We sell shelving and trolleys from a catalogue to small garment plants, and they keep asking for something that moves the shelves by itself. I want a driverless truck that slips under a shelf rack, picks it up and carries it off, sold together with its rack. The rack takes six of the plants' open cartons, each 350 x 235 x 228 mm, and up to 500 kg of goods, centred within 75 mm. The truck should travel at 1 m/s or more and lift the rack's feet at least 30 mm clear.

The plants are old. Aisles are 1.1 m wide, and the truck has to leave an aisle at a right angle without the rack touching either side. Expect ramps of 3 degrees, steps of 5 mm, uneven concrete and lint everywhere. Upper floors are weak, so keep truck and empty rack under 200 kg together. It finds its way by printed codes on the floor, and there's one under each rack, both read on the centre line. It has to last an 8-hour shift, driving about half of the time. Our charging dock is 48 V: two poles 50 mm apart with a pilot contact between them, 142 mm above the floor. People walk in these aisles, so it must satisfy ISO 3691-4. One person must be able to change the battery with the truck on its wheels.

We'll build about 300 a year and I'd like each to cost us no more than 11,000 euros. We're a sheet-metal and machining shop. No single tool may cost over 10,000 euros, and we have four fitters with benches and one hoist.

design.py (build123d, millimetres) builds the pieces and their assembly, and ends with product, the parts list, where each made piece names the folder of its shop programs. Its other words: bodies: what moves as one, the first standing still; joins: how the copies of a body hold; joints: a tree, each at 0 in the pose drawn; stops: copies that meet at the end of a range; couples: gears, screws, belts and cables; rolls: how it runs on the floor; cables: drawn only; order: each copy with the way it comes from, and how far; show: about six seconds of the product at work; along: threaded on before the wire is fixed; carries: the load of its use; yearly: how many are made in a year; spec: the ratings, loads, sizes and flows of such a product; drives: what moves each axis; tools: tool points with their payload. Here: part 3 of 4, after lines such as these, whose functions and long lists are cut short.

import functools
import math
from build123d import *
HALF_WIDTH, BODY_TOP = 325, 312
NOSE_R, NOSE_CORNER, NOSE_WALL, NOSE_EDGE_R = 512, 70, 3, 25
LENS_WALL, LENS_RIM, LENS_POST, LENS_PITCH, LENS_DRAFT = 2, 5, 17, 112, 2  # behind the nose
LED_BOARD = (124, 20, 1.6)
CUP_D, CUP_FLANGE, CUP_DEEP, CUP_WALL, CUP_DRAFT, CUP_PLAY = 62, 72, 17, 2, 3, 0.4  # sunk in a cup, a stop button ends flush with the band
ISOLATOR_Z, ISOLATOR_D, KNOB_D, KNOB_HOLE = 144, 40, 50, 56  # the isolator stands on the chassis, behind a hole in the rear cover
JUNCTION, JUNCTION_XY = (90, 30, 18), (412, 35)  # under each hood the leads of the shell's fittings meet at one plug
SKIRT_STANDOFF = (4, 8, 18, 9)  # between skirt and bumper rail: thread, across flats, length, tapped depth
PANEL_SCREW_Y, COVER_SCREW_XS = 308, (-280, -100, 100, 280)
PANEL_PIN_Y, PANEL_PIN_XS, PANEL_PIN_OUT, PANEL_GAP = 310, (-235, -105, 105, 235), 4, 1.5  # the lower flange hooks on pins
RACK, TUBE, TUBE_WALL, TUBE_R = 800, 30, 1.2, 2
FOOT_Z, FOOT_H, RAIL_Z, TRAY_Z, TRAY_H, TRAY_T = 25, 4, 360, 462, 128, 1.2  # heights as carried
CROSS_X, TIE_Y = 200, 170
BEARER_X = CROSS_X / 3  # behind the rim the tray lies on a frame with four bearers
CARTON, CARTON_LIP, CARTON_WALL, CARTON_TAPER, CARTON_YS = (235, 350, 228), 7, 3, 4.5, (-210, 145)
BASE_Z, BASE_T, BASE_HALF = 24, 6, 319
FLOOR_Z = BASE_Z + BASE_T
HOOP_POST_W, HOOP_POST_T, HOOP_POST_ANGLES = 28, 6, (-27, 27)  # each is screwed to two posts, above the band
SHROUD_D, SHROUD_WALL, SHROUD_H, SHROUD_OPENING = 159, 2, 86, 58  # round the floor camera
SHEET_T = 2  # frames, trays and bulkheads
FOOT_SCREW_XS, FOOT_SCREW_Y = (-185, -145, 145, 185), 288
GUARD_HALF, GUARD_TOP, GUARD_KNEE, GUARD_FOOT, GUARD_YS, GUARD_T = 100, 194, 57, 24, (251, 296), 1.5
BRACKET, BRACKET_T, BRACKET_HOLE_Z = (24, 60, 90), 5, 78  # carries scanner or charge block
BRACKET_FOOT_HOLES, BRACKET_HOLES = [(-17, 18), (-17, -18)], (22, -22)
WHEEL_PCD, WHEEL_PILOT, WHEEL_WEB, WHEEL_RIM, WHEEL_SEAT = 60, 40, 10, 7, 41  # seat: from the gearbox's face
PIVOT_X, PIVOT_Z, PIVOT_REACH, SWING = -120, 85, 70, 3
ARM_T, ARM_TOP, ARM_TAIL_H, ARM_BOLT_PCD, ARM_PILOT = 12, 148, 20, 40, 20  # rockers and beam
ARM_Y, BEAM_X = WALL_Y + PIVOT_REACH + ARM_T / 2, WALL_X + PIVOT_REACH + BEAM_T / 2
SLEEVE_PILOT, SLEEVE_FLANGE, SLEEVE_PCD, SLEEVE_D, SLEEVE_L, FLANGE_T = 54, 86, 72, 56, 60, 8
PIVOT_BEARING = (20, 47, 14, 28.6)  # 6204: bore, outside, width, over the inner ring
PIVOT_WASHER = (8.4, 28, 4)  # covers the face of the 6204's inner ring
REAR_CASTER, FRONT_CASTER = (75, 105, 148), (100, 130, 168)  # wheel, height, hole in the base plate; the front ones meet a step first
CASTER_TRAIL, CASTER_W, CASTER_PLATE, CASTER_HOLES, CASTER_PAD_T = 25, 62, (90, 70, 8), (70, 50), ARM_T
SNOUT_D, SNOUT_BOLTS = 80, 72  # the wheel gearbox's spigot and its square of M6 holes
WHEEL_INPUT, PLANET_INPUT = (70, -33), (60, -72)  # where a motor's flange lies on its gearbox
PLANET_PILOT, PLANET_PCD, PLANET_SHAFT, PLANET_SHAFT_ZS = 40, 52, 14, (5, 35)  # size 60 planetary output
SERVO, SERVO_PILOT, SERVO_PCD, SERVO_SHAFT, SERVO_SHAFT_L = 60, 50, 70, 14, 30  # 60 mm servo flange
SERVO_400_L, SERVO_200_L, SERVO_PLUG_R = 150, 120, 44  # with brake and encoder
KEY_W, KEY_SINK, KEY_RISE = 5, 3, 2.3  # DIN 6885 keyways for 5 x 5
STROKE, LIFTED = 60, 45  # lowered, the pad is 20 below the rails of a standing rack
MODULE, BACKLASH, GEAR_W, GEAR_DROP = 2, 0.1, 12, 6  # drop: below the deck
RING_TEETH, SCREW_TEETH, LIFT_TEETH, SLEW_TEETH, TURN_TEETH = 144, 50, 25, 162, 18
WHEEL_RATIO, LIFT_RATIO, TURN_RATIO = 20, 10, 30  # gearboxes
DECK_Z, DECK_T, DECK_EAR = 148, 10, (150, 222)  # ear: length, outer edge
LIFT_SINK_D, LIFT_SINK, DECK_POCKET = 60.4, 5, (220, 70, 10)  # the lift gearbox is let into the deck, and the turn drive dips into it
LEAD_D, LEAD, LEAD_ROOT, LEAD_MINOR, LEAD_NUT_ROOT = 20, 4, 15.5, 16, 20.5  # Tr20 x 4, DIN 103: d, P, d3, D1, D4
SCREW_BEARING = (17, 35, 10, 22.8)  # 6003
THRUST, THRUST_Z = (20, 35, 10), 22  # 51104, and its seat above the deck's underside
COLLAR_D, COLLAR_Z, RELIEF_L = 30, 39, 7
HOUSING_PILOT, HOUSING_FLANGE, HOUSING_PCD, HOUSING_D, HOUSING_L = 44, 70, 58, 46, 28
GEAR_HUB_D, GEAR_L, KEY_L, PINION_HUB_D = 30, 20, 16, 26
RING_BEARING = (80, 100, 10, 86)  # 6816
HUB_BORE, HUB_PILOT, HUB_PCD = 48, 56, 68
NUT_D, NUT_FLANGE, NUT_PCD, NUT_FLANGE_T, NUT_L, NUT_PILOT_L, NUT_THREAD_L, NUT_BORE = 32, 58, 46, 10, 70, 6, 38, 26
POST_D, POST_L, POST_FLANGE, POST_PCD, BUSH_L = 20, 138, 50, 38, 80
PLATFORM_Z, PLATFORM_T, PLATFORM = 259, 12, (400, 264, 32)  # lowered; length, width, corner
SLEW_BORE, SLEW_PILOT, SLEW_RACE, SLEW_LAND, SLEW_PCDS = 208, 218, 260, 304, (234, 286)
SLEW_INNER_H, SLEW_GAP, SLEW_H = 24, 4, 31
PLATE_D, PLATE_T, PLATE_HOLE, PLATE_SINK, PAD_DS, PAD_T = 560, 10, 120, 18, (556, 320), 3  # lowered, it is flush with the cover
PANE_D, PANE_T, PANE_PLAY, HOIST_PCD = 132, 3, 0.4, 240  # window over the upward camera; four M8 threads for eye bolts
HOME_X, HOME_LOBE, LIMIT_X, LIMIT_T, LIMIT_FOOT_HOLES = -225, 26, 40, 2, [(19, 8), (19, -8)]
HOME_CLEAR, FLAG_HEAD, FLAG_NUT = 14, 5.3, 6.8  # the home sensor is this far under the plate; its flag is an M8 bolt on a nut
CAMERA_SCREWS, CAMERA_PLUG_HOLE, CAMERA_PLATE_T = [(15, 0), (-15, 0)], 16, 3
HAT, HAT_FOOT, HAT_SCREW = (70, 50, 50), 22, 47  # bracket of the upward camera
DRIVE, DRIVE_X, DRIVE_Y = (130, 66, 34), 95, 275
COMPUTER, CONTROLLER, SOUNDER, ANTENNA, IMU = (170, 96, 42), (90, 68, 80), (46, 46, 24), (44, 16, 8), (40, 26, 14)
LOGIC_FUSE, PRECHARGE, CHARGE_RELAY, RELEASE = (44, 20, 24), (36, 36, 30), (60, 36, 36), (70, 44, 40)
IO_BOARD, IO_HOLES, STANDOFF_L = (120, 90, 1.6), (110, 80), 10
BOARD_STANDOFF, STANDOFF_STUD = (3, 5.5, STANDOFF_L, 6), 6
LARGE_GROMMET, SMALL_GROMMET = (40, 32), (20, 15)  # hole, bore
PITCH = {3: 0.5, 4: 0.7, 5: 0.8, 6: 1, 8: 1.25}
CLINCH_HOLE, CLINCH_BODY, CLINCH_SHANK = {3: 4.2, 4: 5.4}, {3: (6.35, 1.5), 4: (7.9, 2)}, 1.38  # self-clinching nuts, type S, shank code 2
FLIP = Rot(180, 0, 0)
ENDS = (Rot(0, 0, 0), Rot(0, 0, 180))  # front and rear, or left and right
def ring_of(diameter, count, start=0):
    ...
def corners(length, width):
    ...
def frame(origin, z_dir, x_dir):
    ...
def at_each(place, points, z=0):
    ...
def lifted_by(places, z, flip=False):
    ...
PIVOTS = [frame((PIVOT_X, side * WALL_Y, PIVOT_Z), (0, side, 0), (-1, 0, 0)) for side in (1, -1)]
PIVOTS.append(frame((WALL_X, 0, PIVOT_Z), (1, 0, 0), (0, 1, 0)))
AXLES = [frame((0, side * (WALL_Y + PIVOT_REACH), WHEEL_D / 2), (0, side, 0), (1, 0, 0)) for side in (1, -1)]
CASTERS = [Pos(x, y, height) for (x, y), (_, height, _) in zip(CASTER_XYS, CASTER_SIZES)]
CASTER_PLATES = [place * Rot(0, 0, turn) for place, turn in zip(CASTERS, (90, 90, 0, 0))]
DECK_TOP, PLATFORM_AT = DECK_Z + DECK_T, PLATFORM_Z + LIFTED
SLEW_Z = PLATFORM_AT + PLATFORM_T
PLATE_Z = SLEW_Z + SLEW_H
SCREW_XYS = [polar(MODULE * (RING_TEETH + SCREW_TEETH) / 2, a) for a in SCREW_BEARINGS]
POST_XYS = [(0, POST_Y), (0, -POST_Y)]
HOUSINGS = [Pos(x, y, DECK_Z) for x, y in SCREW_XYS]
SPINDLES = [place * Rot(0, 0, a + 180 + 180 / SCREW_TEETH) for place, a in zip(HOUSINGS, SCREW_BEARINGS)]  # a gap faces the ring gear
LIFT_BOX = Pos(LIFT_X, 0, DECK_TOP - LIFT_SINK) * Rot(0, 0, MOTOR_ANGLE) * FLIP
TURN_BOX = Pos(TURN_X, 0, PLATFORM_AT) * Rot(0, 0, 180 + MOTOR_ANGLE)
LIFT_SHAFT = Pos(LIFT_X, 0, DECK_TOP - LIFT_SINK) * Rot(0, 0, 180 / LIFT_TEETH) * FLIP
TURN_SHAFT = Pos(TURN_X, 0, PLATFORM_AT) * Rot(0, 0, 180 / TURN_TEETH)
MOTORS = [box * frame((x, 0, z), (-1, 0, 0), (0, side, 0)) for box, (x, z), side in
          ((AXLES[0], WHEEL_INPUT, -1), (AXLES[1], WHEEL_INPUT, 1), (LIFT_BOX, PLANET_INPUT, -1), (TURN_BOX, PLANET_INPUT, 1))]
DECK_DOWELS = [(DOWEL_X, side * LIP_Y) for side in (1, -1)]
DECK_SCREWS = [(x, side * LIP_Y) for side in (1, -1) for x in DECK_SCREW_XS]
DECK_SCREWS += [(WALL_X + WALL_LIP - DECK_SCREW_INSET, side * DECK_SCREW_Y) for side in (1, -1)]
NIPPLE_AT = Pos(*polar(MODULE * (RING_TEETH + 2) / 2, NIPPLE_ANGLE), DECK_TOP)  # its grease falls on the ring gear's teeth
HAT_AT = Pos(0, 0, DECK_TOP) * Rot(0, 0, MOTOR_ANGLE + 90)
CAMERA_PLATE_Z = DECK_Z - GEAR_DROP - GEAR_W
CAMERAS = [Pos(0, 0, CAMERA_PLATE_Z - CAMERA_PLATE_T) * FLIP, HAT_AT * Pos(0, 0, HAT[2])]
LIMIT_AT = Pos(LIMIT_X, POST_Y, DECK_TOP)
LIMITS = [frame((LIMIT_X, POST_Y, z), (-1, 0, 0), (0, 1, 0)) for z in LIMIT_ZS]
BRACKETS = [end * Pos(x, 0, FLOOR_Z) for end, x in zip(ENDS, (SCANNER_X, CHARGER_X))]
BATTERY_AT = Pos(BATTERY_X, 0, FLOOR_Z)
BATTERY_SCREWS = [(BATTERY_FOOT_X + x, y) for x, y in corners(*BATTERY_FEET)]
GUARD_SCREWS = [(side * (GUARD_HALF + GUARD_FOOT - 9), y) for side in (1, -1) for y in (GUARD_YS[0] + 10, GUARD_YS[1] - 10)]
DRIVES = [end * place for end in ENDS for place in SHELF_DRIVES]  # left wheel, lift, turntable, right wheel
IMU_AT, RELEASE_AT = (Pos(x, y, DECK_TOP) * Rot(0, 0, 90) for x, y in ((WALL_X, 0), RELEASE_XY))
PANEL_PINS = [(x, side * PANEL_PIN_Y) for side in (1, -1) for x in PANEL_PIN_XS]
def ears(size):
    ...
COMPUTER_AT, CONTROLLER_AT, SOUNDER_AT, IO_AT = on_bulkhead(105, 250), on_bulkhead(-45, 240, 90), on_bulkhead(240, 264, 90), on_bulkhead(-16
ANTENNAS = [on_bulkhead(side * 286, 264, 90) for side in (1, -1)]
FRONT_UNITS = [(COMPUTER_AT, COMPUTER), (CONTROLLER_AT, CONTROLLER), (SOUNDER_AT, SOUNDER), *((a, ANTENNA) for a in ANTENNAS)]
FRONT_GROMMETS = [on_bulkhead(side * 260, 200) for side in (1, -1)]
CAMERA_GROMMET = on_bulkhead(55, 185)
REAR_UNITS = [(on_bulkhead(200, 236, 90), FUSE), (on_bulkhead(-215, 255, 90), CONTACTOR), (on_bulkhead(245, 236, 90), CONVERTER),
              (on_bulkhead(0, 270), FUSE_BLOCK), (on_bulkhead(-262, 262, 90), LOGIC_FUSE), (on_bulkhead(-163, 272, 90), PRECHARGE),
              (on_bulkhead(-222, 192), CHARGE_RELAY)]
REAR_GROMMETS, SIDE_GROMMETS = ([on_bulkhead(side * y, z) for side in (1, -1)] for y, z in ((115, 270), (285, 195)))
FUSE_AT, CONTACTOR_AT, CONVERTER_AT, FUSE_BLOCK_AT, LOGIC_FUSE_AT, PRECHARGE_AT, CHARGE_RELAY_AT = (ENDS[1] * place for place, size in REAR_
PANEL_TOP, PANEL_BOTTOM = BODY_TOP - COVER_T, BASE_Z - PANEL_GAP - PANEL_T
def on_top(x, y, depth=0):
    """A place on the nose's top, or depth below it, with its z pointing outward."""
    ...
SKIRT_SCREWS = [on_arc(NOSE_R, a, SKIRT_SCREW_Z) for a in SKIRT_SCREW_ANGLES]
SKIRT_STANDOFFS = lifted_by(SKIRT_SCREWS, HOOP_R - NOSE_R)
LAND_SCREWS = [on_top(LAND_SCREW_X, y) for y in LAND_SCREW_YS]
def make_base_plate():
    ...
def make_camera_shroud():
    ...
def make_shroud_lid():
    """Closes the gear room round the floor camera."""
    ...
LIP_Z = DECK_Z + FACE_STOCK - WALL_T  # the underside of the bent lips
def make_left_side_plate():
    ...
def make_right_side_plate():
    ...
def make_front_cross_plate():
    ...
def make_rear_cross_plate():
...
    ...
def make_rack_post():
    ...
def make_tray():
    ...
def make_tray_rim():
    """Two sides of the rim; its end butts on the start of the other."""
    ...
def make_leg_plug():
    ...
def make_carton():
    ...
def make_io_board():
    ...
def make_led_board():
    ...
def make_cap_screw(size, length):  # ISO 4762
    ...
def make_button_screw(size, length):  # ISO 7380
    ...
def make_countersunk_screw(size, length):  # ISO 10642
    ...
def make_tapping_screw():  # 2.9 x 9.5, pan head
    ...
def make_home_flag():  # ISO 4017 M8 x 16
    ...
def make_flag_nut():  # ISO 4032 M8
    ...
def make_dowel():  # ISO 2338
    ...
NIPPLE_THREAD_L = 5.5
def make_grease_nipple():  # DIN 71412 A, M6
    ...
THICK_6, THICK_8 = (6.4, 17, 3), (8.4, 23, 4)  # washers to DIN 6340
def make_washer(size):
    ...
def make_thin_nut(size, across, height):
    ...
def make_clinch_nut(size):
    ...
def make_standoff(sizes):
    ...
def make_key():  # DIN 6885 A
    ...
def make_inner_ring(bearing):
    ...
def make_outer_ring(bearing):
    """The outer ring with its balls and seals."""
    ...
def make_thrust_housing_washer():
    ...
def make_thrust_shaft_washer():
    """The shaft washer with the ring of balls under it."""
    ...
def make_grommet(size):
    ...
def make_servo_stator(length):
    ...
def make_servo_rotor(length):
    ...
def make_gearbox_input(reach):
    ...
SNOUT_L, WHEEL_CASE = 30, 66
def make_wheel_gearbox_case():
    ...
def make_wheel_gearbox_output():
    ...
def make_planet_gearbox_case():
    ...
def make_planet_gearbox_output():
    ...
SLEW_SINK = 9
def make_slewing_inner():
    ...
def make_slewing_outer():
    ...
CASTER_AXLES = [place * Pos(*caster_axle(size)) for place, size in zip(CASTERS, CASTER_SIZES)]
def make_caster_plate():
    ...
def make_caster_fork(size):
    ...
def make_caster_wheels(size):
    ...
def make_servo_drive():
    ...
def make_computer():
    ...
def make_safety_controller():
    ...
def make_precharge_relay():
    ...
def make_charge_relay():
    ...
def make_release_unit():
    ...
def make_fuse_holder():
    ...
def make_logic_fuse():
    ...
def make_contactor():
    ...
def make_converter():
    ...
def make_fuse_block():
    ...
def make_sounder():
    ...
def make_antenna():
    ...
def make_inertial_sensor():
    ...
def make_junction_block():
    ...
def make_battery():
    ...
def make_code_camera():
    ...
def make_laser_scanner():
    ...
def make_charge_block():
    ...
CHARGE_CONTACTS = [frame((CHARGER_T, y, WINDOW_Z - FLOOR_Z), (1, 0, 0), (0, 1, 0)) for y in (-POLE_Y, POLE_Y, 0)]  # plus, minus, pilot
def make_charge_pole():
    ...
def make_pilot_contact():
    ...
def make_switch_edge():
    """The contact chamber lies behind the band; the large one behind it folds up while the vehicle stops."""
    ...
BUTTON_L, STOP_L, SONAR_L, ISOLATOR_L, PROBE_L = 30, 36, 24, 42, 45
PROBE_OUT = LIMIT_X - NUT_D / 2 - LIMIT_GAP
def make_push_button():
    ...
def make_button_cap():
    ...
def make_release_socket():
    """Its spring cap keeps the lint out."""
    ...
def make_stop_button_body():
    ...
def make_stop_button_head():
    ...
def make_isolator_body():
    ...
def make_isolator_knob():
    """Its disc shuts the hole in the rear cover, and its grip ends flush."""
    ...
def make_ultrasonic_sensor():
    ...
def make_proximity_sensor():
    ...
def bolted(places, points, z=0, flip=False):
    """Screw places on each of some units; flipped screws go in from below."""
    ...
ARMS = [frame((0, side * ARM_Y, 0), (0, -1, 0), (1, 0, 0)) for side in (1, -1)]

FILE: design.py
PIVOT_BEARINGS = [place * Pos(0, 0, z) for place in PIVOTS for z in (INNER_BEARING_Z, OUTER_BEARING_Z)]
PLANET_SHAFTS = [LIFT_SHAFT, TURN_SHAFT]
HANGERS = [Pos(x, y, PLATFORM_AT) for x, y in SCREW_XYS + POST_XYS]
GUIDES = [Pos(x, y, DECK_TOP) for x, y in POST_XYS]
RING_GEAR_AT = Pos(0, 0, CAMERA_PLATE_Z)
HOME_AT, FLAG_AT = Pos(HOME_X, 0, PLATE_Z - HOME_CLEAR), Pos(HOME_X, 0, PLATE_Z) * FLIP
LED_BOARDS = lifted_by(LIGHTS, -LENS_POST - LED_BOARD[2])
CUPS = [*(ENDS[1] * place for place in REAR_CUPS), FRONT_CUP]
STOP_BUTTONS = lifted_by(CUPS, -CUP_DEEP)
ISOLATOR_AT, RELEASE_SOCKET_AT = ISOLATOR_POST * Pos(0, ISOLATOR_Z), ENDS[1] * RELEASE_HOLE
JUNCTIONS = [end * on_top(*JUNCTION_XY, NOSE_WALL) * Rot(0, 0, 90) * FLIP for end in ENDS]
SONARS = [ENDS[1] * place for place in SONAR_HOLES]
PANEL_NUT, SONAR_NUT, PROBE_NUT = (22, 26, 4), (18, 24, 4), (12, 17, 4)  # thread, across flats, height
NUT_SEAT = -NOSE_WALL - 0.23  # a flat nut in the curved wall
ALONG_X, ALONG_Y, RAIL_MID, BEARER_MID = Rot(0, 90, 0), Rot(90, 0, 0), RAIL_Z + TUBE / 2, TRAY_Z + TUBE / 2
LEG_XYS = corners(2 * LEG_AT, 2 * LEG_AT)


def shared(places, piece):
    return [place * piece for place in places]


if __name__ == "__main__":
    assembly = Compound(children=[
        Location() * make_base_plate(),  # Base plate-1
        Location() * make_left_side_plate(),  # Left side plate-1
        Location() * make_right_side_plate(),  # Right side plate-1
        Location() * make_front_cross_plate(),  # Front cross plate-1
        Location() * make_rear_cross_plate(),  # Rear cross plate-1
        *shared(HOOP_POSTS, make_bumper_post()),  # Bumper post
        ISOLATOR_POST * make_isolator_post(),  # Isolator post-1
        Pos(0, 0, FLOOR_Z) * make_camera_shroud(),  # Camera shroud-1
        Pos(0, 0, FLOOR_Z + SHROUD_H) * make_shroud_lid(),  # Shroud lid-1
        *shared(at_each(Location(), PANEL_PINS, BASE_Z - PANEL_PIN_OUT), make_dowel()),  # Panel pin
        *shared(at_each(Location(), DECK_DOWELS, LIP_Z), make_dowel()),  # Deck dowel

        *shared(PIVOTS, make_pivot_sleeve()),  # Pivot sleeve
        *shared(PIVOT_BEARINGS, make_outer_ring(PIVOT_BEARING)),  # Pivot outer ring
        *shared(PIVOT_BEARINGS, make_inner_ring(PIVOT_BEARING)),  # Pivot inner ring
        *shared(PIVOTS, make_pivot_spacer()),  # Pivot spacer
        *shared(PIVOTS, make_pivot_shaft()),  # Pivot shaft
        *shared(lifted_by(PIVOTS, INNER_BEARING_Z, True), make_washer(PIVOT_WASHER)),  # Pivot washer
        *shared(lifted_by(PIVOTS, INNER_BEARING_Z - PIVOT_WASHER[2], True), make_cap_screw(8, 16)),  # Pivot end screw
        *shared(bolted(PIVOTS, ring_of(SLEEVE_PCD, 4, 45), FLANGE_T), make_cap_screw(6, 14)),  # Sleeve screw
        *shared(ARMS, make_rocker()),  # Rocker
        frame((BEAM_X, 0, 0), (1, 0, 0), (0, 1, 0)) * make_caster_beam(),  # Caster beam-1
        *shared(bolted(PIVOTS, ring_of(ARM_BOLT_PCD, 4, 45), PIVOT_REACH + ARM_T), make_cap_screw(6, 20)),  # Arm screw
        *shared(CASTER_PLATES, make_caster_pad()),  # Caster pad
        *shared(CASTER_PLATES[:2], make_caster_plate()),  # Caster plate
        *shared(CASTERS[:2], make_caster_fork(REAR_CASTER)),  # Caster fork
        *shared([place * ALONG_Y for place in CASTER_AXLES[:2]], make_caster_wheels(REAR_CASTER)),  # Caster wheels
        *shared(CASTER_PLATES[2:], make_caster_plate()),  # Front caster plate
        *shared(CASTERS[2:], make_caster_fork(FRONT_CASTER)),  # Front caster fork
        *shared([place * ALONG_Y for place in CASTER_AXLES[2:]], make_caster_wheels(FRONT_CASTER)),  # Front caster wheels
        *shared(bolted(CASTER_PLATES, corners(*CASTER_HOLES), CASTER_PAD_T), make_cap_screw(8, 20)),  # Caster screw

        *shared(AXLES, make_wheel_gearbox_case()),  # Wheel gearbox case
        *shared(AXLES, make_wheel_gearbox_output()),  # Wheel gearbox output
        *shared(MOTORS[:2], make_gearbox_input(WHEEL_INPUT[0])),  # Wheel gearbox input
        *shared(bolted(AXLES, corners(SNOUT_BOLTS, SNOUT_BOLTS), ARM_T), make_cap_screw(6, 20)),  # Wheel gearbox screw
        *shared(MOTORS[:3], make_servo_stator(SERVO_400_L)),  # Servo stator
        *shared(MOTORS[:3], make_servo_rotor(SERVO_400_L)),  # Servo rotor
        *shared(bolted(MOTORS, ring_of(SERVO_PCD, 4, 45), -FLANGE_T, True), make_cap_screw(5, 16)),  # Motor screw
        *shared(lifted_by(AXLES, WHEEL_OUT), make_wheel_hub()),  # Wheel hub
        *shared(lifted_by(AXLES, WHEEL_OUT), make_wheel_tread()),  # Wheel tread
        *shared(bolted(AXLES, ring_of(WHEEL_PCD, 6, 30), WHEEL_SEAT + WHEEL_WEB), make_cap_screw(8, 20)),  # Wheel screw
        *shared(ENDS, make_wheel_guard()),  # Wheel guard
        *shared(bolted(ENDS, GUARD_SCREWS, FLOOR_Z + GUARD_T), make_button_screw(4, 8)),  # Guard screw

        Location() * make_lift_deck(),  # Lift deck-1
        *shared(bolted([Location()], DECK_SCREWS, DECK_TOP), make_cap_screw(6, 16)),  # Deck screw
        NIPPLE_AT * make_grease_nipple(),  # Grease nipple-1
        LIFT_BOX * make_planet_gearbox_case(),  # Lift gearbox case-1
        LIFT_SHAFT * make_planet_gearbox_output(),  # Lift gearbox output-1
        MOTORS[2] * make_gearbox_input(PLANET_INPUT[0]),  # Lift gearbox input-1

        *shared(bolted([LIFT_BOX], ring_of(PLANET_PCD, 4, 45), DECK_T - LIFT_SINK), make_cap_screw(5, 14)),  # Lift gearbox screw
        LIFT_SHAFT * make_lift_pinion(),  # Lift pinion-1
        *shared(lifted_by(PLANET_SHAFTS, PINION_END), make_washer(THICK_6)),  # Pinion washer
        *shared(lifted_by(PLANET_SHAFTS, PINION_END + THICK_6[2]), make_button_screw(6, 12)),  # Pinion screw
        RING_GEAR_AT * make_ring_gear(),  # Ring gear-1
        RING_GEAR_AT * make_outer_ring(RING_BEARING),  # Gear outer ring-1
        RING_GEAR_AT * make_inner_ring(RING_BEARING),  # Gear inner ring-1
        RING_GEAR_AT * make_gear_hub(),  # Gear hub-1
        RING_GEAR_AT * make_camera_plate(),  # Camera plate-1
        *shared(bolted([RING_GEAR_AT], ring_of(HUB_PCD, 4), -CAMERA_PLATE_T, True), make_cap_screw(5, 30)),  # Hub screw
        *shared(CAMERAS, make_code_camera()),  # Code camera
        *shared(bolted(CAMERAS[:1], CAMERA_SCREWS, -CAMERA_PLATE_T, True), make_cap_screw(3, 8)),  # Camera screw
        *shared(bolted(CAMERAS[1:], CAMERA_SCREWS, -SHEET_T, True), make_cap_screw(3, 8)),  # Camera screw
        HAT_AT * make_camera_bracket(),  # Camera bracket-1
        *shared(bolted([HAT_AT], [(HAT_SCREW, 0), (-HAT_SCREW, 0)], SHEET_T), make_cap_screw(4, 10)),  # Deck fitting screw
        *shared(bolted([IMU_AT], ears(IMU), SHEET_T), make_cap_screw(4, 10)),  # Deck fitting screw
        *shared(bolted([LIMIT_AT], LIMIT_FOOT_HOLES, LIMIT_T), make_cap_screw(4, 10)),  # Deck fitting screw
        *shared(bolted([RELEASE_AT], ears(RELEASE), SHEET_T), make_cap_screw(4, 10)),  # Deck fitting screw
        IMU_AT * make_inertial_sensor(),  # Inertial sensor-1
        RELEASE_AT * make_release_unit(),  # Release unit-1
        LIMIT_AT * make_limit_bracket(),  # Limit bracket-1
        *shared([*lifted_by(LIMITS, PROBE_OUT), HOME_AT], make_proximity_sensor()),  # Proximity sensor
        *shared([place * Pos(0, 0, z) for place in LIMITS for z in (0, -LIMIT_T - PROBE_NUT[2])], make_thin_nut(*PROBE_NUT)),  # Sensor nut
        *shared([Pos(HOME_X, 0, z) for z in (SLEW_Z, PLATFORM_AT - PROBE_NUT[2])], make_thin_nut(*PROBE_NUT)),  # Sensor nut
        *shared(HOUSINGS, make_screw_housing()),  # Screw housing
        *shared(bolted(HOUSINGS, ring_of(HOUSING_PCD, 4, 45), DECK_T + FLANGE_T), make_cap_screw(5, 16)),  # Housing screw
        *shared(HOUSINGS, make_outer_ring(SCREW_BEARING)),  # Screw outer ring
        *shared(HOUSINGS, make_inner_ring(SCREW_BEARING)),  # Screw inner ring
        *shared(lifted_by(HOUSINGS, THRUST_Z), make_thrust_housing_washer()),  # Thrust housing washer
        *shared(lifted_by(HOUSINGS, THRUST_Z), make_thrust_shaft_washer()),  # Thrust shaft washer
        *shared(SPINDLES, make_lift_screw()),  # Lift screw
        *shared(SPINDLES, make_gear_spacer()),  # Gear spacer
        *shared([place * Pos(SCREW_BEARING[0] / 2 - KEY_SINK, 0, KEY_Z) * ALONG_X for place in SPINDLES], make_key()),  # Key
        *shared(SPINDLES, make_screw_gear()),  # Screw gear
        *shared(lifted_by(SPINDLES, -GEAR_DROP - GEAR_L, True), make_washer(THICK_8)),  # Gear washer
        *shared(lifted_by(SPINDLES, -GEAR_DROP - GEAR_L - THICK_8[2], True), make_cap_screw(8, 16)),  # Gear screw
        *shared(lifted_by(SPINDLES, SCREW_TOP), make_washer(THICK_8)),  # Stop washer
        *shared(lifted_by(SPINDLES, SCREW_TOP + THICK_8[2]), make_button_screw(8, 16)),  # Stop screw
        *shared(HANGERS[:4], make_lift_nut()),  # Lift nut
        *shared(GUIDES, make_guide_post()),  # Guide post
        *shared(bolted(GUIDES, ring_of(POST_PCD, 4, 45), FLANGE_T), make_cap_screw(5, 16)),  # Post screw
        *shared(HANGERS[4:], make_guide_bush()),  # Guide bush

        Pos(0, 0, PLATFORM_AT) * make_platform(),  # Platform-1
        *shared(bolted(HANGERS, ring_of(NUT_PCD, 4, 45), PLATFORM_T), make_cap_screw(5, 20)),  # Platform screw
        TURN_BOX * make_planet_gearbox_case(),  # Turn gearbox case-1
        TURN_SHAFT * make_planet_gearbox_output(),  # Turn gearbox output-1
        MOTORS[3] * make_gearbox_input(PLANET_INPUT[0]),  # Turn gearbox input-1
        *shared(bolted([TURN_BOX], ring_of(PLANET_PCD, 4, 45), PLATFORM_T - GEARBOX_SINK), make_cap_screw(5, 16)),  # Turn gearbox screw
        MOTORS[3] * make_servo_stator(SERVO_200_L),  # Turn servo stator-1
        MOTORS[3] * make_servo_rotor(SERVO_200_L),  # Turn servo rotor-1
        TURN_SHAFT * make_turn_pinion(),  # Turn pinion-1
        Pos(0, 0, SLEW_Z) * make_slewing_inner(),  # Slewing inner ring-1
        Pos(0, 0, SLEW_Z) * make_slewing_outer(),  # Slewing outer ring-1
        *shared(bolted([Pos(0, 0, SLEW_Z)], ring_of(SLEW_PCDS[0], 8, 22.5), SLEW_INNER_H - SLEW_SINK), make_cap_screw(8, 25)),  # Slewing screw
        Pos(0, 0, PLATE_Z) * make_top_plate(),  # Top plate-1
        Pos(0, 0, PLATE_Z) * make_gear_guard(),  # Gear guard-1
        *shared(bolted([Pos(0, 0, PLATE_Z)], ring_of(SLEW_PCDS[1], 8, 22.5), PLATE_T), make_countersunk_screw(8, 25)),  # Top plate screw
        FLAG_AT * Pos(0, 0, FLAG_NUT) * make_home_flag(),  # Home flag-1
        FLAG_AT * make_flag_nut(),  # Flag nut-1
        Pos(0, 0, PLATE_Z + PLATE_T - PANE_T) * make_camera_window(),  # Camera window-1
        Pos(0, 0, PLATE_Z + PLATE_T) * make_grip_pad(),  # Grip pad-1

        BATTERY_AT * make_battery(),  # Battery-1
        *shared(bolted([BATTERY_AT], BATTERY_SCREWS, 4), make_cap_screw(6, 10)),  # Battery screw
        *shared(BRACKETS, make_end_bracket()),  # End bracket
        *shared(bolted(BRACKETS, BRACKET_FOOT_HOLES, BRACKET_T), make_cap_screw(5, 10)),  # Bracket foot screw
        *shared([place * screw for place in BRACKETS for screw in BRACKET_SCREWS], make_cap_screw(4, 12)),  # Bracket screw
        BRACKETS[0] * make_laser_scanner(),  # Laser scanner-1
        BRACKETS[1] * make_charge_block(),  # Charge block-1
        *shared([BRACKETS[1] * place for place in CHARGE_CONTACTS[:2]], make_charge_pole()),  # Charge pole
        BRACKETS[1] * CHARGE_CONTACTS[2] * make_pilot_contact(),  # Pilot contact-1
        *shared(ENDS, make_side_frame()),  # Side frame
        *shared([end * place for end in ENDS for place in FRAME_NUTS], make_clinch_nut(4)),  # Frame nut
        *shared(bolted(ENDS, [(x, FOOT_SCREW_Y) for x in FOOT_SCREW_XS], FLOOR_Z + SHEET_T), make_cap_screw(5, 8)),  # Frame foot screw
        *shared(ENDS, make_drive_tray()),  # Drive tray
        *shared([end * place for end in ENDS for place in TRAY_NUTS], make_clinch_nut(4)),  # Drive tray nut
        *shared([end * place for end in ENDS for place in SHELF_SCREWS], make_button_screw(4, 6)),  # Drive tray screw
        *shared(DRIVES, make_servo_drive()),  # Servo drive
        *shared(bolted(DRIVES, ears(DRIVE), SHEET_T), make_button_screw(4, 6)),  # Servo drive screw
        ENDS[0] * make_front_bulkhead(),  # Front bulkhead-1
        ENDS[1] * make_rear_bulkhead(),  # Rear bulkhead-1
        *shared(FRONT_NUTS, make_clinch_nut(4)),  # Front bulkhead nut
        *shared([ENDS[1] * place for place in REAR_NUTS], make_clinch_nut(4)),  # Rear bulkhead nut
        *shared(STANDOFF_NUTS, make_clinch_nut(3)),  # Standoff nut
        *shared([end * place for end in ENDS for place in FRAME_SCREWS], make_button_screw(4, 6)),  # Bulkhead screw
        COMPUTER_AT * make_computer(),  # Computer-1
        CONTROLLER_AT * make_safety_controller(),  # Safety controller-1
        SOUNDER_AT * make_sounder(),  # Sounder-1
        *shared(ANTENNAS, make_antenna()),  # Antenna
        *shared([s for place, size in FRONT_UNITS for s in at_each(place, ears(size), SHEET_T)], make_button_screw(4, 6)),  # Front unit screw
        *shared(at_each(IO_AT, corners(*IO_HOLES)), make_standoff(BOARD_STANDOFF)),  # Standoff
        IO_AT * Pos(0, 0, STANDOFF_L) * make_io_board(),  # IO board-1
        *shared(at_each(IO_AT, corners(*IO_HOLES), STANDOFF_L + IO_BOARD[2]), make_cap_screw(3, 6)),  # Board screw
        FUSE_AT * make_fuse_holder(),  # Main fuse-1
        LOGIC_FUSE_AT * make_logic_fuse(),  # Logic fuse-1
        CONTACTOR_AT * make_contactor(),  # Contactor-1
        CONVERTER_AT * make_converter(),  # Converter-1
        FUSE_BLOCK_AT * make_fuse_block(),  # Fuse block-1
        PRECHARGE_AT * make_precharge_relay(),  # Precharge relay-1
        CHARGE_RELAY_AT * make_charge_relay(),  # Charge relay-1
        *shared([ENDS[1] * s for place, size in REAR_UNITS for s in at_each(place, ears(size), SHEET_T)], make_button_screw(4, 6)),  # Rear unit screw
        *shared([*FRONT_GROMMETS, *[ENDS[1] * place for place in REAR_GROMMETS]], make_grommet(LARGE_GROMMET)),  # Large grommet
        *shared([CAMERA_GROMMET, *[ENDS[1] * place for place in SIDE_GROMMETS]], make_grommet(SMALL_GROMMET)),  # Small grommet

        *shared(ENDS, make_bumper_rail()),  # Bumper rail
        *shared(ENDS, make_switch_edge()),  # Switch edge
        *shared(ENDS, make_bumper_band()),  # Bumper band
        *shared([end * place for end in ENDS for place in RAIL_SCREWS], make_button_screw(6, 10)),  # Rail screw
        *shared([end * place for end in ENDS for place in SKIRT_STANDOFFS], make_standoff(SKIRT_STANDOFF)),  # Skirt standoff
        ENDS[0] * make_nose(),  # Nose-1
        *shared(LIGHTS, make_lens()),  # Lens
        *shared(LED_BOARDS, make_led_board()),  # LED board
        *shared(bolted(LED_BOARDS, [(LENS_PITCH / 2, 0), (-LENS_PITCH / 2, 0)], 0, True), make_tapping_screw()),  # LED board screw
        *shared(BUTTONS, make_push_button()),  # Push button
        BUTTONS[0] * make_button_cap(),  # Reset cap-1
        BUTTONS[1] * make_button_cap(),  # Start cap-1
        *shared(lifted_by(BUTTONS, -NOSE_WALL, True), make_thin_nut(*PANEL_NUT)),  # Push button nut
        ENDS[1] * make_rear_cover(),  # Rear cover-1
        *shared(JUNCTIONS, make_junction_block()),  # Junction block
        *shared(CUPS, make_stop_cup()),  # Stop cup
        *shared(STOP_BUTTONS, make_stop_button_body()),  # Stop button body
        *shared(STOP_BUTTONS, make_stop_button_head()),  # Stop button head
        *shared(lifted_by(STOP_BUTTONS, -CUP_WALL, True), make_thin_nut(*PANEL_NUT)),  # Stop button nut
        ISOLATOR_AT * make_isolator_body(),  # Isolator body-1
        ISOLATOR_AT * make_thin_nut(*PANEL_NUT),  # Isolator nut-1
        ISOLATOR_AT * make_isolator_knob(),  # Isolator knob-1
        RELEASE_SOCKET_AT * make_release_socket(),  # Release socket-1
        RELEASE_SOCKET_AT * Pos(0, 0, NUT_SEAT) * FLIP * make_thin_nut(*PANEL_NUT),  # Release socket nut-1
        *shared(SONARS, make_ultrasonic_sensor()),  # Ultrasonic sensor
        *shared(lifted_by(SONARS, NUT_SEAT + 0.03, True), make_thin_nut(*SONAR_NUT)),  # Ultrasonic sensor nut
        *shared([end * place for end in ENDS for place in SKIRT_SCREWS], make_button_screw(4, 10)),  # Skirt screw
        *shared([end * place for end in ENDS for place in LAND_SCREWS], make_button_screw(4, 8)),  # Shell screw
        *shared(ENDS, make_side_panel()),  # Side panel
        Pos(0, 0, PANEL_TOP) * make_upper_cover(),  # Upper cover-1
        *shared(bolted(ENDS, [(x, PANEL_SCREW_Y) for x in COVER_SCREW_XS], BODY_TOP), make_button_screw(4, 8)),  # Cover screw

        *shared([Pos(x, y, (FOOT_Z + FOOT_H + LEG_TOP) / 2) for x, y in LEG_XYS], make_rack_leg()),  # Rack leg
        *shared([Pos(0, y, RAIL_MID) * ALONG_X for y in (LEG_AT, -LEG_AT)], make_rack_rail()),  # Rack rail
        *shared([Pos(x, 0, RAIL_MID) * ALONG_Y for x in (LEG_AT, -LEG_AT, CROSS_X, -CROSS_X)], make_rack_rail()),  # Rack rail
        *shared([Pos(0, y, BEARER_MID) * ALONG_X for y in (LEG_AT, -LEG_AT)], make_rack_rail()),  # Rack rail
        *shared([Pos(end * x, 0, BEARER_MID) * ALONG_Y for x in (LEG_AT, CROSS_X, BEARER_X) for end in (1, -1)], make_rack_rail()),  # Rack rail
        *shared([Pos(0, y, RAIL_MID) * ALONG_X for y in (TIE_Y, -TIE_Y)], make_rack_tie()),  # Rack tie
        *shared([Pos(x, y, RAIL_MID) * ALONG_X for x, y in corners(LEG_AT + CROSS_X, 2 * TIE_Y)], make_rack_stub()),  # Rack stub
        *shared([Pos(x, y, (POST_Z + TRAY_Z) / 2) for x, y in [(0, LEG_AT), (0, -LEG_AT), *corners(2 * CROSS_X, 2 * TIE_Y)]], make_rack_post()),  # Rack post
        Pos(0, 0, LEG_TOP) * make_tray(),  # Tray-1
        *shared(lifted_by(ENDS, TRAY_Z), make_tray_rim()),  # Tray rim
        *shared([Pos(x, y, FOOT_Z) for x, y in LEG_XYS], make_leg_plug()),  # Leg plug
        *shared([Pos(k * CARTON[0], y, LEG_TOP + TRAY_T) for y in CARTON_YS for k in (-1, 0, 1)], make_carton()),  # Carton
    ])


# ================================================================ pieces
STEEL, C45, ALU, ALU_SHEET, STAINLESS = "mild steel S235", "steel C45", "aluminium 6061-T6", "aluminium 5052-H32", "stainless steel 304"
STRONG, SHEET, GALVANISED, BRONZE = "structural steel S355", "steel DC01", "galvanised steel DX51D", "phosphor bronze"


def made(material, finish, *names, **more):
    return {name: {"folder": name.lower().replace(" ", "_"), "material": material, "finish": finish, **more} for name in names}


def standard(size, *names, finish="zinc steel"):
    return {name: {"bought": size, "finish": finish} for name in names}


def part(unit, material, finish, grams, threads=()):
    return {"bought": unit, "material": material, "finish": finish, "grams": grams, **({"threads": list(threads)} if threads else {})}


def xyz(point):
    return [round(v, 4) + 0.0 for v in point]


def thread(size, start, end, male=False, pitch=None):
    return {"male": male, "d": size, "pitch": pitch or PITCH[size], "from": xyz(start), "to": xyz(end)}


def tapped(size, places, start, end):
    """Tapped holes of a bought unit, along the z of each place."""
    return [thread(size, (p * Pos(0, 0, start)).position, (p * Pos(0, 0, end)).position) for p in places]


def barrel_thread(size, pitch, low, high, male=True):
    return [thread(size, (0, 0, low), (0, 0, high), male, pitch)]


def clinch_nuts(size, grams, *names):
    bore = barrel_thread(size, PITCH[size], -CLINCH_BODY[size][1], CLINCH_SHANK, False)
    return {name: part(f"self-clinching nut S-M{size}-2, knurled, hardened", "steel", "zinc steel", grams, bore) for name in names}


def motor_taps(reach, drop):
    return tapped(5, at_each(frame((reach, 0, drop), (-1, 0, 0), (0, 1, 0)), ring_of(SERVO_PCD, 4, 45)), 0, 12)


HERE = Location()
SERVO_400 = "servo motor 48 V 400 W, 60 flange, 1.27 N m at 3000 rpm, 24 V spring brake, multi-turn absolute encoder"
SERVO_200 = "servo motor 48 V 200 W, 60 flange, 0.64 N m at 3000 rpm, 24 V spring brake, multi-turn absolute encoder"
WHEEL_BOX = f"right-angle planetary gearbox {WHEEL_RATIO}:1, flange output with wheel bearings and lip seal, 3 kN radial"
SLEWING = f"sealed crossed-roller slewing bearing {SLEW_BORE} x 328 x {SLEW_H}, outer ring geared m{MODULE} z{SLEW_TEETH}"
THRUST_NAME = "single-direction thrust bearing 51104, 20 x 35 x 10, 15 kN"
STOP_NAME = "low-profile emergency stop button, 22 mm hole, 40 mm head, twist release, 2 NC"
BUTTON_NAME, ISOLATOR_NAME = "illuminated push button, 22 mm hole, momentary, 24 V 2 A", "battery isolator switch 100 A 60 V, 22 mm hole"
PROBE_NAME, SONAR_NAME = "inductive proximity sensor M12, 24 V PNP, 4 mm on all metals", "ultrasonic sensor M18, 24 V PNP, 60 degree lobe, 800 mm"
CHARGER_NAME = "charging contact block 60 A, two copper poles and a pilot contact"


def planet_gearbox(name, ratio):
    unit = f"right-angle planetary gearbox {ratio}:1, size 60, keyed shaft 14"
    case_taps = tapped(5, at_each(HERE, ring_of(PLANET_PCD, 4, 45)), 0, -12) + motor_taps(*PLANET_INPUT)
    return {f"{name} gearbox case": part(unit, "aluminium", "aluminium", 1150, case_taps),
            f"{name} gearbox output": part(unit, "steel", "bright steel", 410, tapped(6, [HERE], PLANET_SHAFT_ZS[1], PLANET_SHAFT_ZS[1] - 14)),
            f"{name} gearbox input": part(unit, "steel", "bright steel", 100)}


def caster(name, size, fork_grams, wheel_grams):
    unit = f"twin-wheel AGV castor {size[0]}, polyurethane on steel, hardened races, tapped plate 90 x 70, 300 kg"
    return {f"{name} plate": part(unit, "steel", "zinc steel", 480, tapped(8, at_each(HERE, corners(*CASTER_HOLES)), 0, -CASTER_PLATE[2])),
            f"{name} fork": part(unit, "steel", "zinc steel", fork_grams),
            f"{name} wheels": part(unit, "polyurethane", "#b8442a plastic", wheel_grams)}


def standoff(sizes, grams):
    size, _, length, depth = sizes
    threads = barrel_thread(size, PITCH[size], -STANDOFF_STUD, 0) + barrel_thread(size, PITCH[size], length - depth, length, False)
    return part(f"hexagon standoff M{size} x {length}, male-female, brass", "brass", "brass", grams, threads)


PIECES = {
    **made(STRONG, "dark grey paint", "Base plate"),
    **made(STEEL, "dark grey paint", "Left side plate", "Right side plate", "Front cross plate", "Rear cross plate"),
    **made(STEEL, "dark grey paint", "Bumper post", "Isolator post", "Bumper rail", "Camera shroud", "Shroud lid"),
    **made(STRONG, "zinc steel", "Rocker", "Caster beam", "Caster pad"),
    **made(STEEL, "zinc steel", "End bracket", "Limit bracket", "Camera plate"),
    **made(GALVANISED, "zinc steel", "Side frame", "Wheel guard", "Camera bracket"),
    **made(ALU_SHEET, "aluminium", "Drive tray", "Front bulkhead", "Rear bulkhead"),
    **made(C45, "blackened steel", "Pivot shaft", "Pivot spacer", "Gear spacer"),
    **made("alloy steel 42CrMo4", "blackened steel", "Screw gear", "Ring gear", "Lift pinion", "Turn pinion"),
    **made(C45, "bright steel", "Lift screw", threads=barrel_thread(LEAD_D, LEAD, COLLAR_Z + RELIEF_L, SCREW_TOP)),
    **made(C45, "ground steel", "Guide post"),
    **made(BRONZE, "bronze", "Lift nut", threads=barrel_thread(LEAD_D, LEAD, -NUT_L, NUT_THREAD_L - NUT_L, False)),
    **made(BRONZE, "bronze", "Guide bush"),
    **made(ALU, "aluminium", "Pivot sleeve", "Wheel hub", "Lift deck", "Platform", "Screw housing", "Gear hub"),
    **made(ALU, "black paint", "Top plate"),
    **made("TPU", "#b8442a plastic", "Wheel tread"),
    **made("rubber NBR", "black rubber", "Grip pad"),
    **made(SHEET, "#ee6418 paint", "Side panel"),
    **made(ALU_SHEET, "black paint", "Upper cover", "Gear guard"),
    **made("ABS", "black paint", "Nose", "Rear cover"),
    **made("ABS", "yellow plastic", "Stop cup"),
    **made("acrylic", "clear", "Camera window"),
    **made("PC", "#eef4ff plastic", "Lens"),
    **made("FR4", "green", "IO board"),
    **made("FR4", "white", "LED board"),
    **made(STAINLESS, "stainless steel", "Bumper band", "Rack leg", "Rack rail", "Rack tie", "Rack stub", "Rack post", "Tray", "Tray rim"),

    # Every screw of the running gear, lift and turntable is set with medium threadlocker.
    **standard("ISO4762 M3x6", "Board screw"),
    **standard("ISO4762 M3x8", "Camera screw"),
    **standard("ISO4762 M4x10", "Deck fitting screw"),
    **standard("ISO4762 M4x12", "Bracket screw"),
    **standard("ISO4762 M5x8", "Frame foot screw"),
    **standard("ISO4762 M5x10", "Bracket foot screw"),
    **standard("ISO4762 M5x14", "Lift gearbox screw"),
    **standard("ISO4762 M5x16", "Motor screw", "Housing screw", "Post screw", "Turn gearbox screw"),
    **standard("ISO4762 M5x20", "Platform screw"),
    **standard("ISO4762 M5x30", "Hub screw"),
    **standard("ISO4762 M6x10", "Battery screw"),
    **standard("ISO4762 M6x14", "Sleeve screw"),
    **standard("ISO4762 M6x16", "Deck screw"),
    **standard("ISO4762 M6x20", "Arm screw", "Wheel gearbox screw"),
    **standard("ISO4762 M8x16", "Pivot end screw", "Gear screw"),
    **standard("ISO4762 M8x20", "Caster screw", "Wheel screw"),
    **standard("ISO4762 M8x25", "Slewing screw"),
    **standard("ISO7380 M4x6", "Servo drive screw", "Front unit screw", "Rear unit screw", "Drive tray screw", "Bulkhead screw"),
    **standard("ISO7380 M4x8", "Guard screw"),
    **standard("ISO7380 M4x10", "Skirt screw", finish="blackened steel"),
    **standard("ISO7380 M4x8", "Shell screw", "Cover screw", finish="blackened steel"),
    **standard("ISO7380 M6x10", "Rail screw"),
    **standard("ISO7380 M6x12", "Pinion screw"),
    **standard("ISO7380 M8x16", "Stop screw"),
    **standard("ISO10642 M8x25", "Top plate screw", finish="blackened steel"),
    **standard("ISO4017 M8x16", "Home flag"),
    **standard("ISO4032 M8", "Flag nut"),
    **standard("ISO2338 8x12", "Panel pin", "Deck dowel", finish="ground steel"),
    **standard("TAPPING 2.9x9.5", "LED board screw"),
    **standard("BEARING 6204", "Pivot outer ring", "Pivot inner ring", finish="ground steel"),
    **standard("BEARING 6003", "Screw outer ring", "Screw inner ring", finish="ground steel"),
    "Pivot washer": part("hardened shaft-end washer 8.4 x 28 x 4", C45, "blackened steel", 18),
    **{name: part("hardened thick washer DIN6340 8.4 x 23 x 4", C45, "blackened steel", 11) for name in ("Gear washer", "Stop washer")},
    "Pinion washer": part("hardened thick washer DIN6340 6.4 x 17 x 3", C45, "blackened steel", 5),
    **clinch_nuts(4, 0.6, "Frame nut", "Drive tray nut", "Front bulkhead nut", "Rear bulkhead nut"),
    **clinch_nuts(3, 0.3, "Standoff nut"),
    "Grease nipple": part("cone-head lubricating nipple DIN71412 A M6x1", "steel", "zinc steel", 3, barrel_thread(6, PITCH[6], -NIPPLE_THREAD_L, 0)),
    "Key": part("parallel key DIN6885 A 5 x 5 x 16, steel C45", C45, "bright steel", 3),
    "Standoff": standoff(BOARD_STANDOFF, 2),
    "Skirt standoff": standoff(SKIRT_STANDOFF, 8),
    "Gear outer ring": part("thin section bearing 80 x 100 x 10, radial, 15 kN", "bearing steel", "ground steel", 95),
    "Gear inner ring": part("thin section bearing 80 x 100 x 10, radial, 15 kN", "bearing steel", "ground steel", 55),
    "Thrust housing washer": part(THRUST_NAME, "bearing steel 100Cr6", "ground steel", 14),
    "Thrust shaft washer": part(THRUST_NAME, "bearing steel 100Cr6", "ground steel", 25),
    "Slewing inner ring": part(SLEWING, "bearing steel", "blackened steel", 3600),
    "Slewing outer ring": part(SLEWING, "bearing steel", "blackened steel", 5300,
                               tapped(8, at_each(HERE, ring_of(SLEW_PCDS[1], 8, 22.5)), SLEW_H, SLEW_H - 18)),
    **caster("Caster", REAR_CASTER, 420, 640),
    **caster("Front caster", FRONT_CASTER, 470, 1050),

    "Servo stator": part(SERVO_400, "aluminium", "black paint", 1400),
    "Servo rotor": part(SERVO_400, "steel", "bright steel", 450),
    "Turn servo stator": part(SERVO_200, "aluminium", "black paint", 1100),
    "Turn servo rotor": part(SERVO_200, "steel", "bright steel", 300),
    "Wheel gearbox case": part(WHEEL_BOX, "aluminium", "aluminium", 1600,
                               tapped(6, at_each(HERE, corners(SNOUT_BOLTS, SNOUT_BOLTS)), 0, -12) + motor_taps(*WHEEL_INPUT)),
    "Wheel gearbox output": part(WHEEL_BOX, "steel", "bright steel", 1100,
                                 tapped(8, at_each(HERE, ring_of(WHEEL_PCD, 6, 30)), WHEEL_SEAT, SNOUT_L + 1)),
    "Wheel gearbox input": part(WHEEL_BOX, "steel", "bright steel", 120),
    **planet_gearbox("Lift", LIFT_RATIO),
    **planet_gearbox("Turn", TURN_RATIO),

    "Battery": part("LiFePO4 battery pack 48 V 24 Ah with BMS protection and thermistors", "steel", "#23466e paint", 12000),
    "Main fuse": part("fuse holder with 60 A 80 V fuse", "PA6", "black plastic", 90),
    "Logic fuse": part("fuse holder with 7.5 A 58 V blade fuse", "PA6", "black plastic", 20),
    "Contactor": part("DC contactor 100 A, 24 V coil with suppressor and mirror contact", "PA6", "black plastic", 220),
    "Precharge relay": part("precharge relay 60 V 10 A with 33 ohm resistor, 24 V coil and mirror contact", "PA6", "black plastic", 70),
    "Charge relay": part("DC relay 60 V 40 A with 25 A fuse, 24 V coil with suppressor", "PA6", "black plastic", 110),
    "Release unit": part("brake release unit 24 V 1 A, with its own standby battery and charger", "aluminium", "grey paint", 300),
    "Converter": part("DC-DC converter 48 V to 24 V 6 A", "aluminium", "aluminium", 260),
    "Fuse block": part("fuse block 4 x 20 A slow, 58 V, with minus bar", "PA6", "grey plastic", 150),
    "Servo drive": part("servo drive 48 V, 15 A rated, 35 A peak, 24 V logic supply, CANopen Safety, brake output, safe torque off and limit",
                        "aluminium", "dark grey paint", 350),
    "Computer": part("fanless vehicle computer 24 V 20 W with Wi-Fi, two CAN ports and three PoE ports", "aluminium", "aluminium", 850),
    "Safety controller": part("programmable safety controller 24 V, 16 inputs, 8 outputs, timed stop, speed monitor, CANopen Safety", "PA6",
                              "yellow plastic", 420),
    "Sounder": part("voice sounder 24 V 3 W", "ABS", "black plastic", 60),
    "Antenna": part("Wi-Fi antenna 2.4 and 5 GHz, screw mount", "ABS", "black plastic", 15),
    "Inertial sensor": part("six-axis inertial sensor 24 V, CAN with end resistor", "aluminium", "#c0281e paint", 35),
    "Code camera": part("code-reading camera with LED ring light, Ethernet with PoE, 4 W", "aluminium", "dark grey paint", 160,
                        tapped(3, at_each(HERE, CAMERA_SCREWS), 0, 8)),
    "Laser scanner": part("safety laser scanner 24 V 4 W, 4 m, 32 switched field sets, two safety outputs, Ethernet", "aluminium", "black paint", 250,
                          tapped(4, BRACKET_SCREWS, -BRACKET_T, -BRACKET_T - 10)),
    "Charge block": part(CHARGER_NAME, "PA6", "black plastic", 110, tapped(4, BRACKET_SCREWS, -BRACKET_T, -BRACKET_T - 10)),
    "Charge pole": part(CHARGER_NAME, "copper", "copper", 30),
    "Pilot contact": part(CHARGER_NAME, "copper", "copper", 20),
    "Switch edge": part("hollow safety switch edge 56 x 30, 700 long with two corners, 3 to switch, 19 overtravel, self-adhesive, 8k2 end resistor, plug",
                        "rubber EPDM", "black rubber", 450),
    "Junction block": part("passive junction block 24 V 2 A, five keyed M8 sockets and one 19-pole M16 socket", "ABS", "grey plastic", 60),
    "Proximity sensor": part(PROBE_NAME, "brass", "nickel", 25, barrel_thread(12, 1, 3 - PROBE_L, 0)),

    "Sensor nut": part("thin nut M12x1, 17 across flats", "brass", "nickel", 4, barrel_thread(12, 1, 0, PROBE_NUT[2], False)),
    "Ultrasonic sensor": part(SONAR_NAME, "ABS", "black plastic", 20, barrel_thread(18, 1, 6 - SONAR_L, 0)),
    "Ultrasonic sensor nut": part("thin nut M18x1, 24 across flats", "PA6", "black plastic", 2, barrel_thread(18, 1, 0, SONAR_NUT[2], False)),
    "Push button": part(BUTTON_NAME, "stainless steel", "stainless steel", 25, barrel_thread(22, 1, 6 - BUTTON_L, 0)),
    **{name: part(BUTTON_NAME, "PC", "white plastic", 1) for name in ("Reset cap", "Start cap")},
    "Release socket": part("two-pole socket with spring cap, 22 mm hole, 24 V 2 A, and a hold-to-run hand button on a 3 m lead with plug",
                           "brass", "nickel", 45, barrel_thread(22, 1, 6 - BUTTON_L, 0)),
    **{name: part("thin nut M22x1, 26 across flats", "brass", "nickel", 6, barrel_thread(22, 1, 0, PANEL_NUT[2], False))
       for name in ("Push button nut", "Stop button nut", "Isolator nut", "Release socket nut")},
    "Stop button body": part(STOP_NAME, "PA6", "yellow plastic", 35, barrel_thread(22, 1, 6 - STOP_L, 0)),
    "Stop button head": part(STOP_NAME, "PA6", "red plastic", 14),
    "Isolator body": part(ISOLATOR_NAME, "PA6", "black plastic", 120, barrel_thread(22, 1, -HOOP_POST_T, 11)),
    "Isolator knob": part(ISOLATOR_NAME, "PA6", "red plastic", 12),
    "Large grommet": part("rubber grommet for a 40 mm hole, 40 x 32, 2 mm panel", "rubber", "black rubber", 5),
    "Small grommet": part("rubber grommet for a 20 mm hole, 20 x 15, 2 mm panel", "rubber", "black rubber", 2),
    "Leg plug": part("end plug for square tube 30 x 30 x 1.2", "polyethylene", "black plastic", 5),
    "Carton": {**part("open nesting carton 350 x 235 x 228", "card", "#a88f62 paint", 450), "prop": True},
}


# ================================================================ bodies, joins and joints
def of(name, unit=1, each=1):
    """The copies of a piece that belong to one of several like units."""
    return [f"{name}-{n}" for n in range((unit - 1) * each + 1, unit * each + 1)]


def every(name, count):
    return of(name, 1, count)


def units(unit, *names):
    return [f"{name}-{unit}" for name in names]


def way(place, sign=1):
    return xyz(place.z_axis.direction * sign)


UP, DOWN, AHEAD, ASTERN, LEFT, RIGHT = [0, 0, 1], [0, 0, -1], [1, 0, 0], [-1, 0, 0], [0, 1, 0], [0, -1, 0]
SIDES, CORNERS, FOUR = ((1, "left"), (2, "right")), ("left rear", "right rear", "left front", "right front"), (1, 2, 3, 4)
CARRIERS = ("left rocker", "right rocker", "beam", "beam")
RACK_COPIES = [*every("Rack leg", 4), *every("Rack rail", 14), *every("Rack tie", 2), *every("Rack stub", 4), *every("Rack post", 6), "Tray-1",
               *every("Tray rim", 2)]


def pivot_copies(k):
    return [*units(k, "Pivot shaft", "Pivot spacer", "Pivot washer", "Pivot end screw"), *of("Pivot inner ring", k, 2), *of("Arm screw", k, 4)]


CASTER_COPIES = [units(k, f"{name} plate", f"{name} fork", f"{name} wheels") for name in ("Caster", "Front caster") for k in (1, 2)]


def caster_mount(k):
    return [f"Caster pad-{k}", CASTER_COPIES[k - 1][0], *of("Caster screw", k, 4)]


BODIES = {
    "chassis": ["Base plate-1"],
    **{f"{side} rocker": [*units(k, "Rocker", "Wheel gearbox case", "Servo stator"), *pivot_copies(k), *caster_mount(k),
                          *of("Wheel gearbox screw", k, 4), *of("Motor screw", k, 4)] for k, side in SIDES},
    **{f"{side} wheel": [*units(k, "Wheel hub", "Wheel tread", "Wheel gearbox output"), *of("Wheel screw", k, 6)] for k, side in SIDES},
    **{f"{side} rotor": units(k, "Servo rotor", "Wheel gearbox input") for k, side in SIDES},
    "beam": ["Caster beam-1", *pivot_copies(3), *caster_mount(3), *caster_mount(4)],
    **{f"{corner} swivel": [fork] for corner, (_, fork, _) in zip(CORNERS, CASTER_COPIES)},
    **{f"{corner} caster": [wheels] for corner, (*_, wheels) in zip(CORNERS, CASTER_COPIES)},
    "lift": ["Platform-1", *every("Lift nut", 4), *every("Guide bush", 2), *every("Platform screw", 24), "Turn gearbox case-1",
             *every("Turn gearbox screw", 4), "Turn servo stator-1", *of("Motor screw", 4, 4), "Slewing inner ring-1",
             *every("Slewing screw", 8), "Proximity sensor-3", *of("Sensor nut", 3, 2)],
    **{f"screw {k}": units(k, "Lift screw", "Screw inner ring", "Thrust shaft washer", "Gear spacer", "Key", "Screw gear",
                           "Gear washer", "Gear screw", "Stop washer", "Stop screw") for k in FOUR},
    "ring gear": ["Ring gear-1", "Gear outer ring-1"],
    "lift pinion": units(1, "Lift pinion", "Lift gearbox output", "Pinion washer", "Pinion screw"),
    "lift rotor": ["Servo rotor-3", "Lift gearbox input-1"],
    "turntable": ["Top plate-1", "Gear guard-1", "Slewing outer ring-1", *every("Top plate screw", 8), "Home flag-1", "Flag nut-1", "Camera window-1",
                  "Grip pad-1", *RACK_COPIES, *every("Leg plug", 4), *every("Carton", 6)],
    "turn pinion": ["Turn pinion-1", "Turn gearbox output-1", "Pinion washer-2", "Pinion screw-2"],
    "turn rotor": ["Turn servo rotor-1", "Turn gearbox input-1"],
}


def joined(how, *pairs):
    return [[a, b, how] for a, b in pairs]


def rack_welds():
    """TIG welds; legs, stubs and inner posts are numbered front left, front right, rear left, rear right. Rails 7 to 14 lie under the tray."""
    pairs = []
    for k, (side, end, cross) in zip(FOUR, ((1, 3, 5), (2, 3, 5), (1, 4, 6), (2, 4, 6))):
        for upper in (0, 6):
            side_rail, end_rail, cross_rail = (f"Rack rail-{n + upper}" for n in (side, end, cross))
            pairs += [(f"Rack leg-{k}", side_rail), (f"Rack leg-{k}", end_rail), (cross_rail, side_rail), (f"Rack post-{k + 2}", cross_rail)]
        pairs += [(f"Rack tie-{side}", f"Rack rail-{cross}"), (f"Rack stub-{k}", f"Rack rail-{cross}"), (f"Rack stub-{k}", f"Rack rail-{end}"),
                  (f"Rack rail-{cross + 8}", f"Rack rail-{side + 6}")]
    pairs += [(f"Rack post-{k}", f"Rack rail-{k + upper}") for k in (1, 2) for upper in (0, 6)]
    pairs += [("Tray-1", f"Rack rail-{n}") for n in range(7, 15)]  # short stitches from below
    return pairs + [(f"Tray rim-{k}", f"Rack rail-{n}") for k, n in ((1, 8), (1, 9), (2, 7), (2, 10))] + [every("Tray rim", 2)]


CLINCHED = {  # each sheet's nuts and their places
    **{f"{sheet}-{k}": dict(zip(of(nut, k, len(places)), [end * place for place in places])) for k, end in zip((1, 2), ENDS)
       for sheet, nut, places in (("Side frame", "Frame nut", FRAME_NUTS), ("Drive tray", "Drive tray nut", TRAY_NUTS))},
    "Front bulkhead-1": dict(zip(every("Front bulkhead nut", len(FRONT_NUTS)) + every("Standoff nut", 4), FRONT_NUTS + STANDOFF_NUTS)),
    "Rear bulkhead-1": dict(zip(every("Rear bulkhead nut", len(REAR_NUTS)), [ENDS[1] * place for place in REAR_NUTS]))}
WALLS = units(1, "Left side plate", "Right side plate", "Front cross plate", "Rear cross plate")
POSTS = [*every("Bumper post", 3), "Isolator post-1"]
JOINS = [
    *joined("weld", *[(wall, "Base plate-1") for wall in [*WALLS, *POSTS, "Camera shroud-1"]],
            *[(a, b) for a in WALLS[:2] for b in WALLS[2:]], units(1, "Shroud lid", "Camera shroud")),  # MAG fillets
    *joined("weld", units(1, "Gear guard", "Top plate")),  # short TIG stitches, to keep the plate flat
    *joined("weld", *zip(every("Caster pad", 4), ("Rocker-1", "Rocker-2", "Caster beam-1", "Caster beam-1"))),
    *joined("weld", *rack_welds()),
    *joined("press", *[(ring, f"Pivot sleeve-{k}") for k in (1, 2, 3) for ring in of("Pivot outer ring", k, 2)],
            *[units(k, "Screw outer ring", "Screw housing") for k in FOUR],
            units(1, "Gear outer ring", "Ring gear"), units(1, "Isolator knob", "Isolator body"), *[units(k, "Leg plug", "Rack leg") for k in FOUR]),
    *joined("press", *[(pin, "Base plate-1") for pin in every("Panel pin", 8)], *zip(every("Deck dowel", 2), WALLS)),
    *joined("press", *[(nut, sheet) for sheet, nuts in CLINCHED.items() for nut in nuts]),
    *joined("overmould", *[units(k, "Wheel tread", "Wheel hub") for k in (1, 2)]),
    *joined("glue", *[(name, "Nose-1") for name in every("Lens", 2)], units(1, "Grip pad", "Top plate"), units(1, "Camera window", "Top plate"),
            *[units(k, "Switch edge", other) for k in (1, 2) for other in ("Bumper rail", "Bumper band")]),
    *joined("glue", *zip(every("Stop cup", 3), ("Rear cover-1", "Rear cover-1", "Nose-1")), *zip(every("Junction block", 2), ("Nose-1", "Rear cover-1"))),
    *joined("rests", ("Rack rail-5", "Grip pad-1"), ("Rack rail-6", "Grip pad-1"), *[(carton, "Tray-1") for carton in every("Carton", 6)]),
]


def hinge(name, on, place, axis, **more):
    return {"name": name, "type": "hinge", "on": on, "moves": name, "at": xyz(place.position), "axis": axis, **more}


LIFT_RANGE = [-LIFTED - STOP_GAP, STROKE - LIFTED + STOP_GAP]  # from hard stop to hard stop
JOINTS = [
    # The floor sets rockers and beam, through the wheels at both their ends.
    *[hinge(name, "chassis", place, axis, range=[-SWING, SWING], holds_by="load") for name, place, axis in zip(CARRIERS, PIVOTS, (LEFT, LEFT, AHEAD))],
    *[hinge(f"{side} wheel", f"{side} rocker", AXLES[k - 1] * Pos(0, 0, WHEEL_OUT), LEFT) for k, side in SIDES],
    *[hinge(f"{side} rotor", f"{side} rocker", MOTORS[k - 1], AHEAD) for k, side in SIDES],
    *[hinge(f"{corner} swivel", on, place, UP) for corner, on, place in zip(CORNERS, CARRIERS, CASTERS)],
    *[hinge(f"{corner} caster", f"{corner} swivel", place, LEFT) for corner, place in zip(CORNERS, CASTER_AXLES)],
    {"name": "lift", "type": "slide", "on": "chassis", "moves": "lift", "at": [0, 0, PLATFORM_AT], "axis": UP, "range": LIFT_RANGE},
    *[hinge(f"screw {k}", "chassis", place, UP) for k, place in zip(FOUR, HOUSINGS)],
    hinge("ring gear", "chassis", RING_GEAR_AT, UP),
    hinge("lift pinion", "chassis", LIFT_SHAFT, UP),
    hinge("lift rotor", "chassis", MOTORS[2], way(MOTORS[2])),
    hinge("turntable", "lift", Pos(0, 0, SLEW_Z), UP),
    hinge("turn pinion", "lift", TURN_SHAFT, UP),
    hinge("turn rotor", "lift", MOTORS[3], way(MOTORS[3])),
]
STOPS = [*[{"joint": name, "at": end * SWING, "between": [arm, "Base plate-1"]}
           for name, arm in zip(CARRIERS, ("Rocker-1", "Rocker-2", "Caster beam-1")) for end in (1, -1)],
         *[{"joint": "lift", "at": end, "between": ["Lift nut-1", stop]} for end, stop in zip(LIFT_RANGE, ("Lift screw-1", "Stop washer-1"))]]


def couple(follows, drive, ratio, follower, driver, **more):
    return {"follows": follows, "drive": drive, "ratio": ratio, "between": [follower, driver], **more}


COUPLES = [  # listed back from each axis; the power runs the other way, and the ring gear drives all four screw gears
    *[couple(f"{side} rotor", f"{side} wheel", WHEEL_RATIO, *units(k, "Wheel gearbox input", "Wheel gearbox output"), unit=True) for k, side in SIDES],
    *[couple(f"screw {k}", "lift", -360 / LEAD, *units(k, "Lift screw", "Lift nut")) for k in FOUR],
    couple("ring gear", "screw 1", -SCREW_TEETH / RING_TEETH, "Ring gear-1", "Screw gear-1"),
    couple("lift pinion", "ring gear", -RING_TEETH / LIFT_TEETH, "Lift pinion-1", "Ring gear-1"),
    couple("lift rotor", "lift pinion", LIFT_RATIO, "Lift gearbox input-1", "Lift gearbox output-1", unit=True),
    couple("turn pinion", "turntable", -SLEW_TEETH / TURN_TEETH, "Turn pinion-1", "Slewing outer ring-1"),
    couple("turn rotor", "turn pinion", TURN_RATIO, "Turn gearbox input-1", "Turn gearbox output-1", unit=True),
]
